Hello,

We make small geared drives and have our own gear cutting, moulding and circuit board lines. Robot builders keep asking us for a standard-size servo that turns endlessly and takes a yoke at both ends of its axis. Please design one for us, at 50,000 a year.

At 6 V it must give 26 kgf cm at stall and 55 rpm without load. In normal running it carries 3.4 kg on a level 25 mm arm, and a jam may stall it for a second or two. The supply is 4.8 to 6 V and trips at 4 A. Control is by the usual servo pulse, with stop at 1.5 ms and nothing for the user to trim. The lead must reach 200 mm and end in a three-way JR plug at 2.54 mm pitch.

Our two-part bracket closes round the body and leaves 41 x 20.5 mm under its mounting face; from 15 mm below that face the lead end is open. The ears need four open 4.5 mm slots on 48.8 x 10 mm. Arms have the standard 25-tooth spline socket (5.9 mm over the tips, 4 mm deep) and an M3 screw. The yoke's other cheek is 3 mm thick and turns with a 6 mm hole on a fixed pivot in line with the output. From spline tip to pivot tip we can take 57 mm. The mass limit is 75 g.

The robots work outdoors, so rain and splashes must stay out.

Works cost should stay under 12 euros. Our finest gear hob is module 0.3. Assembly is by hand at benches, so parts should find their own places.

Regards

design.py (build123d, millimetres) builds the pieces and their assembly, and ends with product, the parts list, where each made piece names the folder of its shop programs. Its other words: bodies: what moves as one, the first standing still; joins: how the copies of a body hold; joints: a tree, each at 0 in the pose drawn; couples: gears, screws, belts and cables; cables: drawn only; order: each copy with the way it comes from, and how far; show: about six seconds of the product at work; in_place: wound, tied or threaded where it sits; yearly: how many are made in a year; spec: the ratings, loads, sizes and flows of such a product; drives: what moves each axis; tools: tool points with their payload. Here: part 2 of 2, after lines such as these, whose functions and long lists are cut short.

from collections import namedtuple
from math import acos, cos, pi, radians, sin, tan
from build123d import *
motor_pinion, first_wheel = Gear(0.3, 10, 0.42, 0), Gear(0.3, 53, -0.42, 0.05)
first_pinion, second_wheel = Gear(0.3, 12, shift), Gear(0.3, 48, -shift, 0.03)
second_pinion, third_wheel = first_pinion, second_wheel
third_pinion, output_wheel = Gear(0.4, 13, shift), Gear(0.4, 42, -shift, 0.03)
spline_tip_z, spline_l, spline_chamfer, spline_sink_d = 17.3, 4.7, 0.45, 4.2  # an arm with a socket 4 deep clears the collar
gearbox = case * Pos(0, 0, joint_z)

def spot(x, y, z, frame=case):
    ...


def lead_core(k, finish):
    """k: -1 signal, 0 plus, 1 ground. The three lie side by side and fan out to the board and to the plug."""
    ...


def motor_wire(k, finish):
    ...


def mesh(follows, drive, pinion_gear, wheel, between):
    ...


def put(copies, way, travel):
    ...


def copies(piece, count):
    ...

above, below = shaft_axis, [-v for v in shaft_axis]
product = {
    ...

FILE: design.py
    "couples": [
        mesh("third gear", "output", third_pinion, output_wheel, ["Third pinion-1", "Output gear-1"]),
        mesh("second gear", "third gear", second_pinion, third_wheel, ["Second pinion-1", "Third wheel-1"]),
        mesh("first gear", "second gear", first_pinion, second_wheel, ["First pinion-1", "Second wheel-1"]),
        mesh("rotor", "first gear", motor_pinion, first_wheel, ["Motor pinion-1", "First wheel-1"]),
    ],
    # Bridge, shunt and lead (0.1 ohm) leave the stalled motor 3.3 A and 11.5 mN m; x 274 x 0.81 with teeth and bores greased = 2.55 N m,
    # a third of it running; 15,100 rpm / 274 = 55 rpm without load
    "drives": [{"joint": "output", "by": ["Motor-1", "Motor rotor-1"], "rated": 0.85, "peak": 2.55, "speed": 330, "brake": False}],
    # The running torque lifts 3.4 kg at the hole of a level 25 mm arm. The arm is the user's and isn't drawn
    "tools": [{"on": "Output gear-1", "at": spot(25, 0, spline_tip_z, gearbox), "payload_kg": 3.4}],
    # Rail +6V: 4.8 to 6 V from the host through the plug's red and brown cores (22 AWG), 3.3 A at stall; it feeds the bridge and the regulator.
    # Rail +3V3: from the regulator on the board, 10 mA, for the controller and the shunt's amplifier.
    # Pulse input: the orange core, to the controller. At 1.5 ms or with no pulse its firmware (not part of this design) lets the bridge short the motor.
    # Motor: from the H-bridge (four MOSFETs of 5 A or more, each gate on a controller pin of its own, 10 us dead time) by a red and a black wire (24 AWG).
    # Sensors, on the board: a shunt in the bridge's supply, through its amplifier, and a thermistor at the motor's pocket, to the controller's converter.
    # It holds the current to 3.5 A in a reversal, cuts a stall after 2 s until the pulse returns to neutral, and stops the motor above 75 C.
    # There is no brake, encoder or stop button: the host's emergency stop cuts +6V.
    "cables": [lead_core(-1, "#fba32c plastic"), lead_core(0, "#ee3526 plastic"), lead_core(1, "#4f2826 plastic"),
               motor_wire(0, "red plastic"), motor_wire(1, "black plastic")],
    # Teeth, bores, bushes, bearings, shaft seal and case seals are greased as they go in. The lead, with the grommet glued on it, and the motor's wires
    # are soldered to the loose board; board and grommet go in together, and the motor's tags, which stand out of the middle case, are
    # soldered before the bottom cover goes on. Greasing and soldering have no step
    "order": [
        *[{"group": f"{stage.lower()} gear", "steps": [{"put": [f"{stage} wheel-1"]}, put([f"{stage} pinion-1"], way, 8)]}
          for stage, way in (("First", above), ("Second", above), ("Third", below))],
        {"group": "motor", "steps": [{"put": ["Motor-1", "Motor rotor-1"]}, put(["Motor pinion-1"], above, 5)]},
        {"group": "output", "steps": [{"put": ["Output gear-1"]}, put(["Lower bearing inner-1", "Lower bearing outer-1"], below, 5)]},
        {"group": "top", "steps": [
            {"put": ["Gear cover-1"]}, put(["Pin bush-3", "Pin bush-4"], below, 15), put(["Shaft seal-1"], below, 15),
            put(["Upper bearing inner-1", "Upper bearing outer-1"], below, 15)]},
        {"group": "deck", "steps": [
            {"put": ["Gear deck-1"]}, put(["Pin bush-1", "Pin bush-2"], above, 10),
            {"put": ["@first gear"], "path": [[0, 0, 9], [-15, 0, 0]]},
            put(["Middle pin-1"], above, 15), put(["@motor"], below, 8), put(copies("Motor screw", 2), above, 15)]},
        {"put": ["Middle case-1"]},
        put(["@deck"], above, 30), put(["@second gear"], above, 15), put(["@output"], above, 15), put(["@third gear"], above, 15),
        put(["Case seal-2"], above, 20), put(["@top"], above, 20),
        put(["Case seal-1"], below, 10), put(["Control board-1", "Grommet-1"], below, 15), put(["Bottom cover-1"], below, 15),
        put(copies("Screw seal", 4), below, 10), put(copies("Case screw", 4), below, 40), put(["Label-1"], above, 10),
        {"put": ["Plug housing-1", *copies("Plug contact", 3)], "from": [0, 0, 1], "travel": 20},
        {"put": ["Cable tie-1"], "in_place": "wound"},
    ],
    "show": [{"move": {"output": 660}, "seconds": 2, "steady": True}, {"move": {"output": 660}, "seconds": 0.5},
             {"move": {"output": 480}, "seconds": 2, "steady": True}, {"move": {"output": 0}, "seconds": 1.5, "steady": True}],
    "spec": {"grams": 68, "volts": 6, "watts": 20, "mates": [["Output gear-1", "M3"]], "loads": [{"joint": "output", "newton_metres": 2.55}]},
}
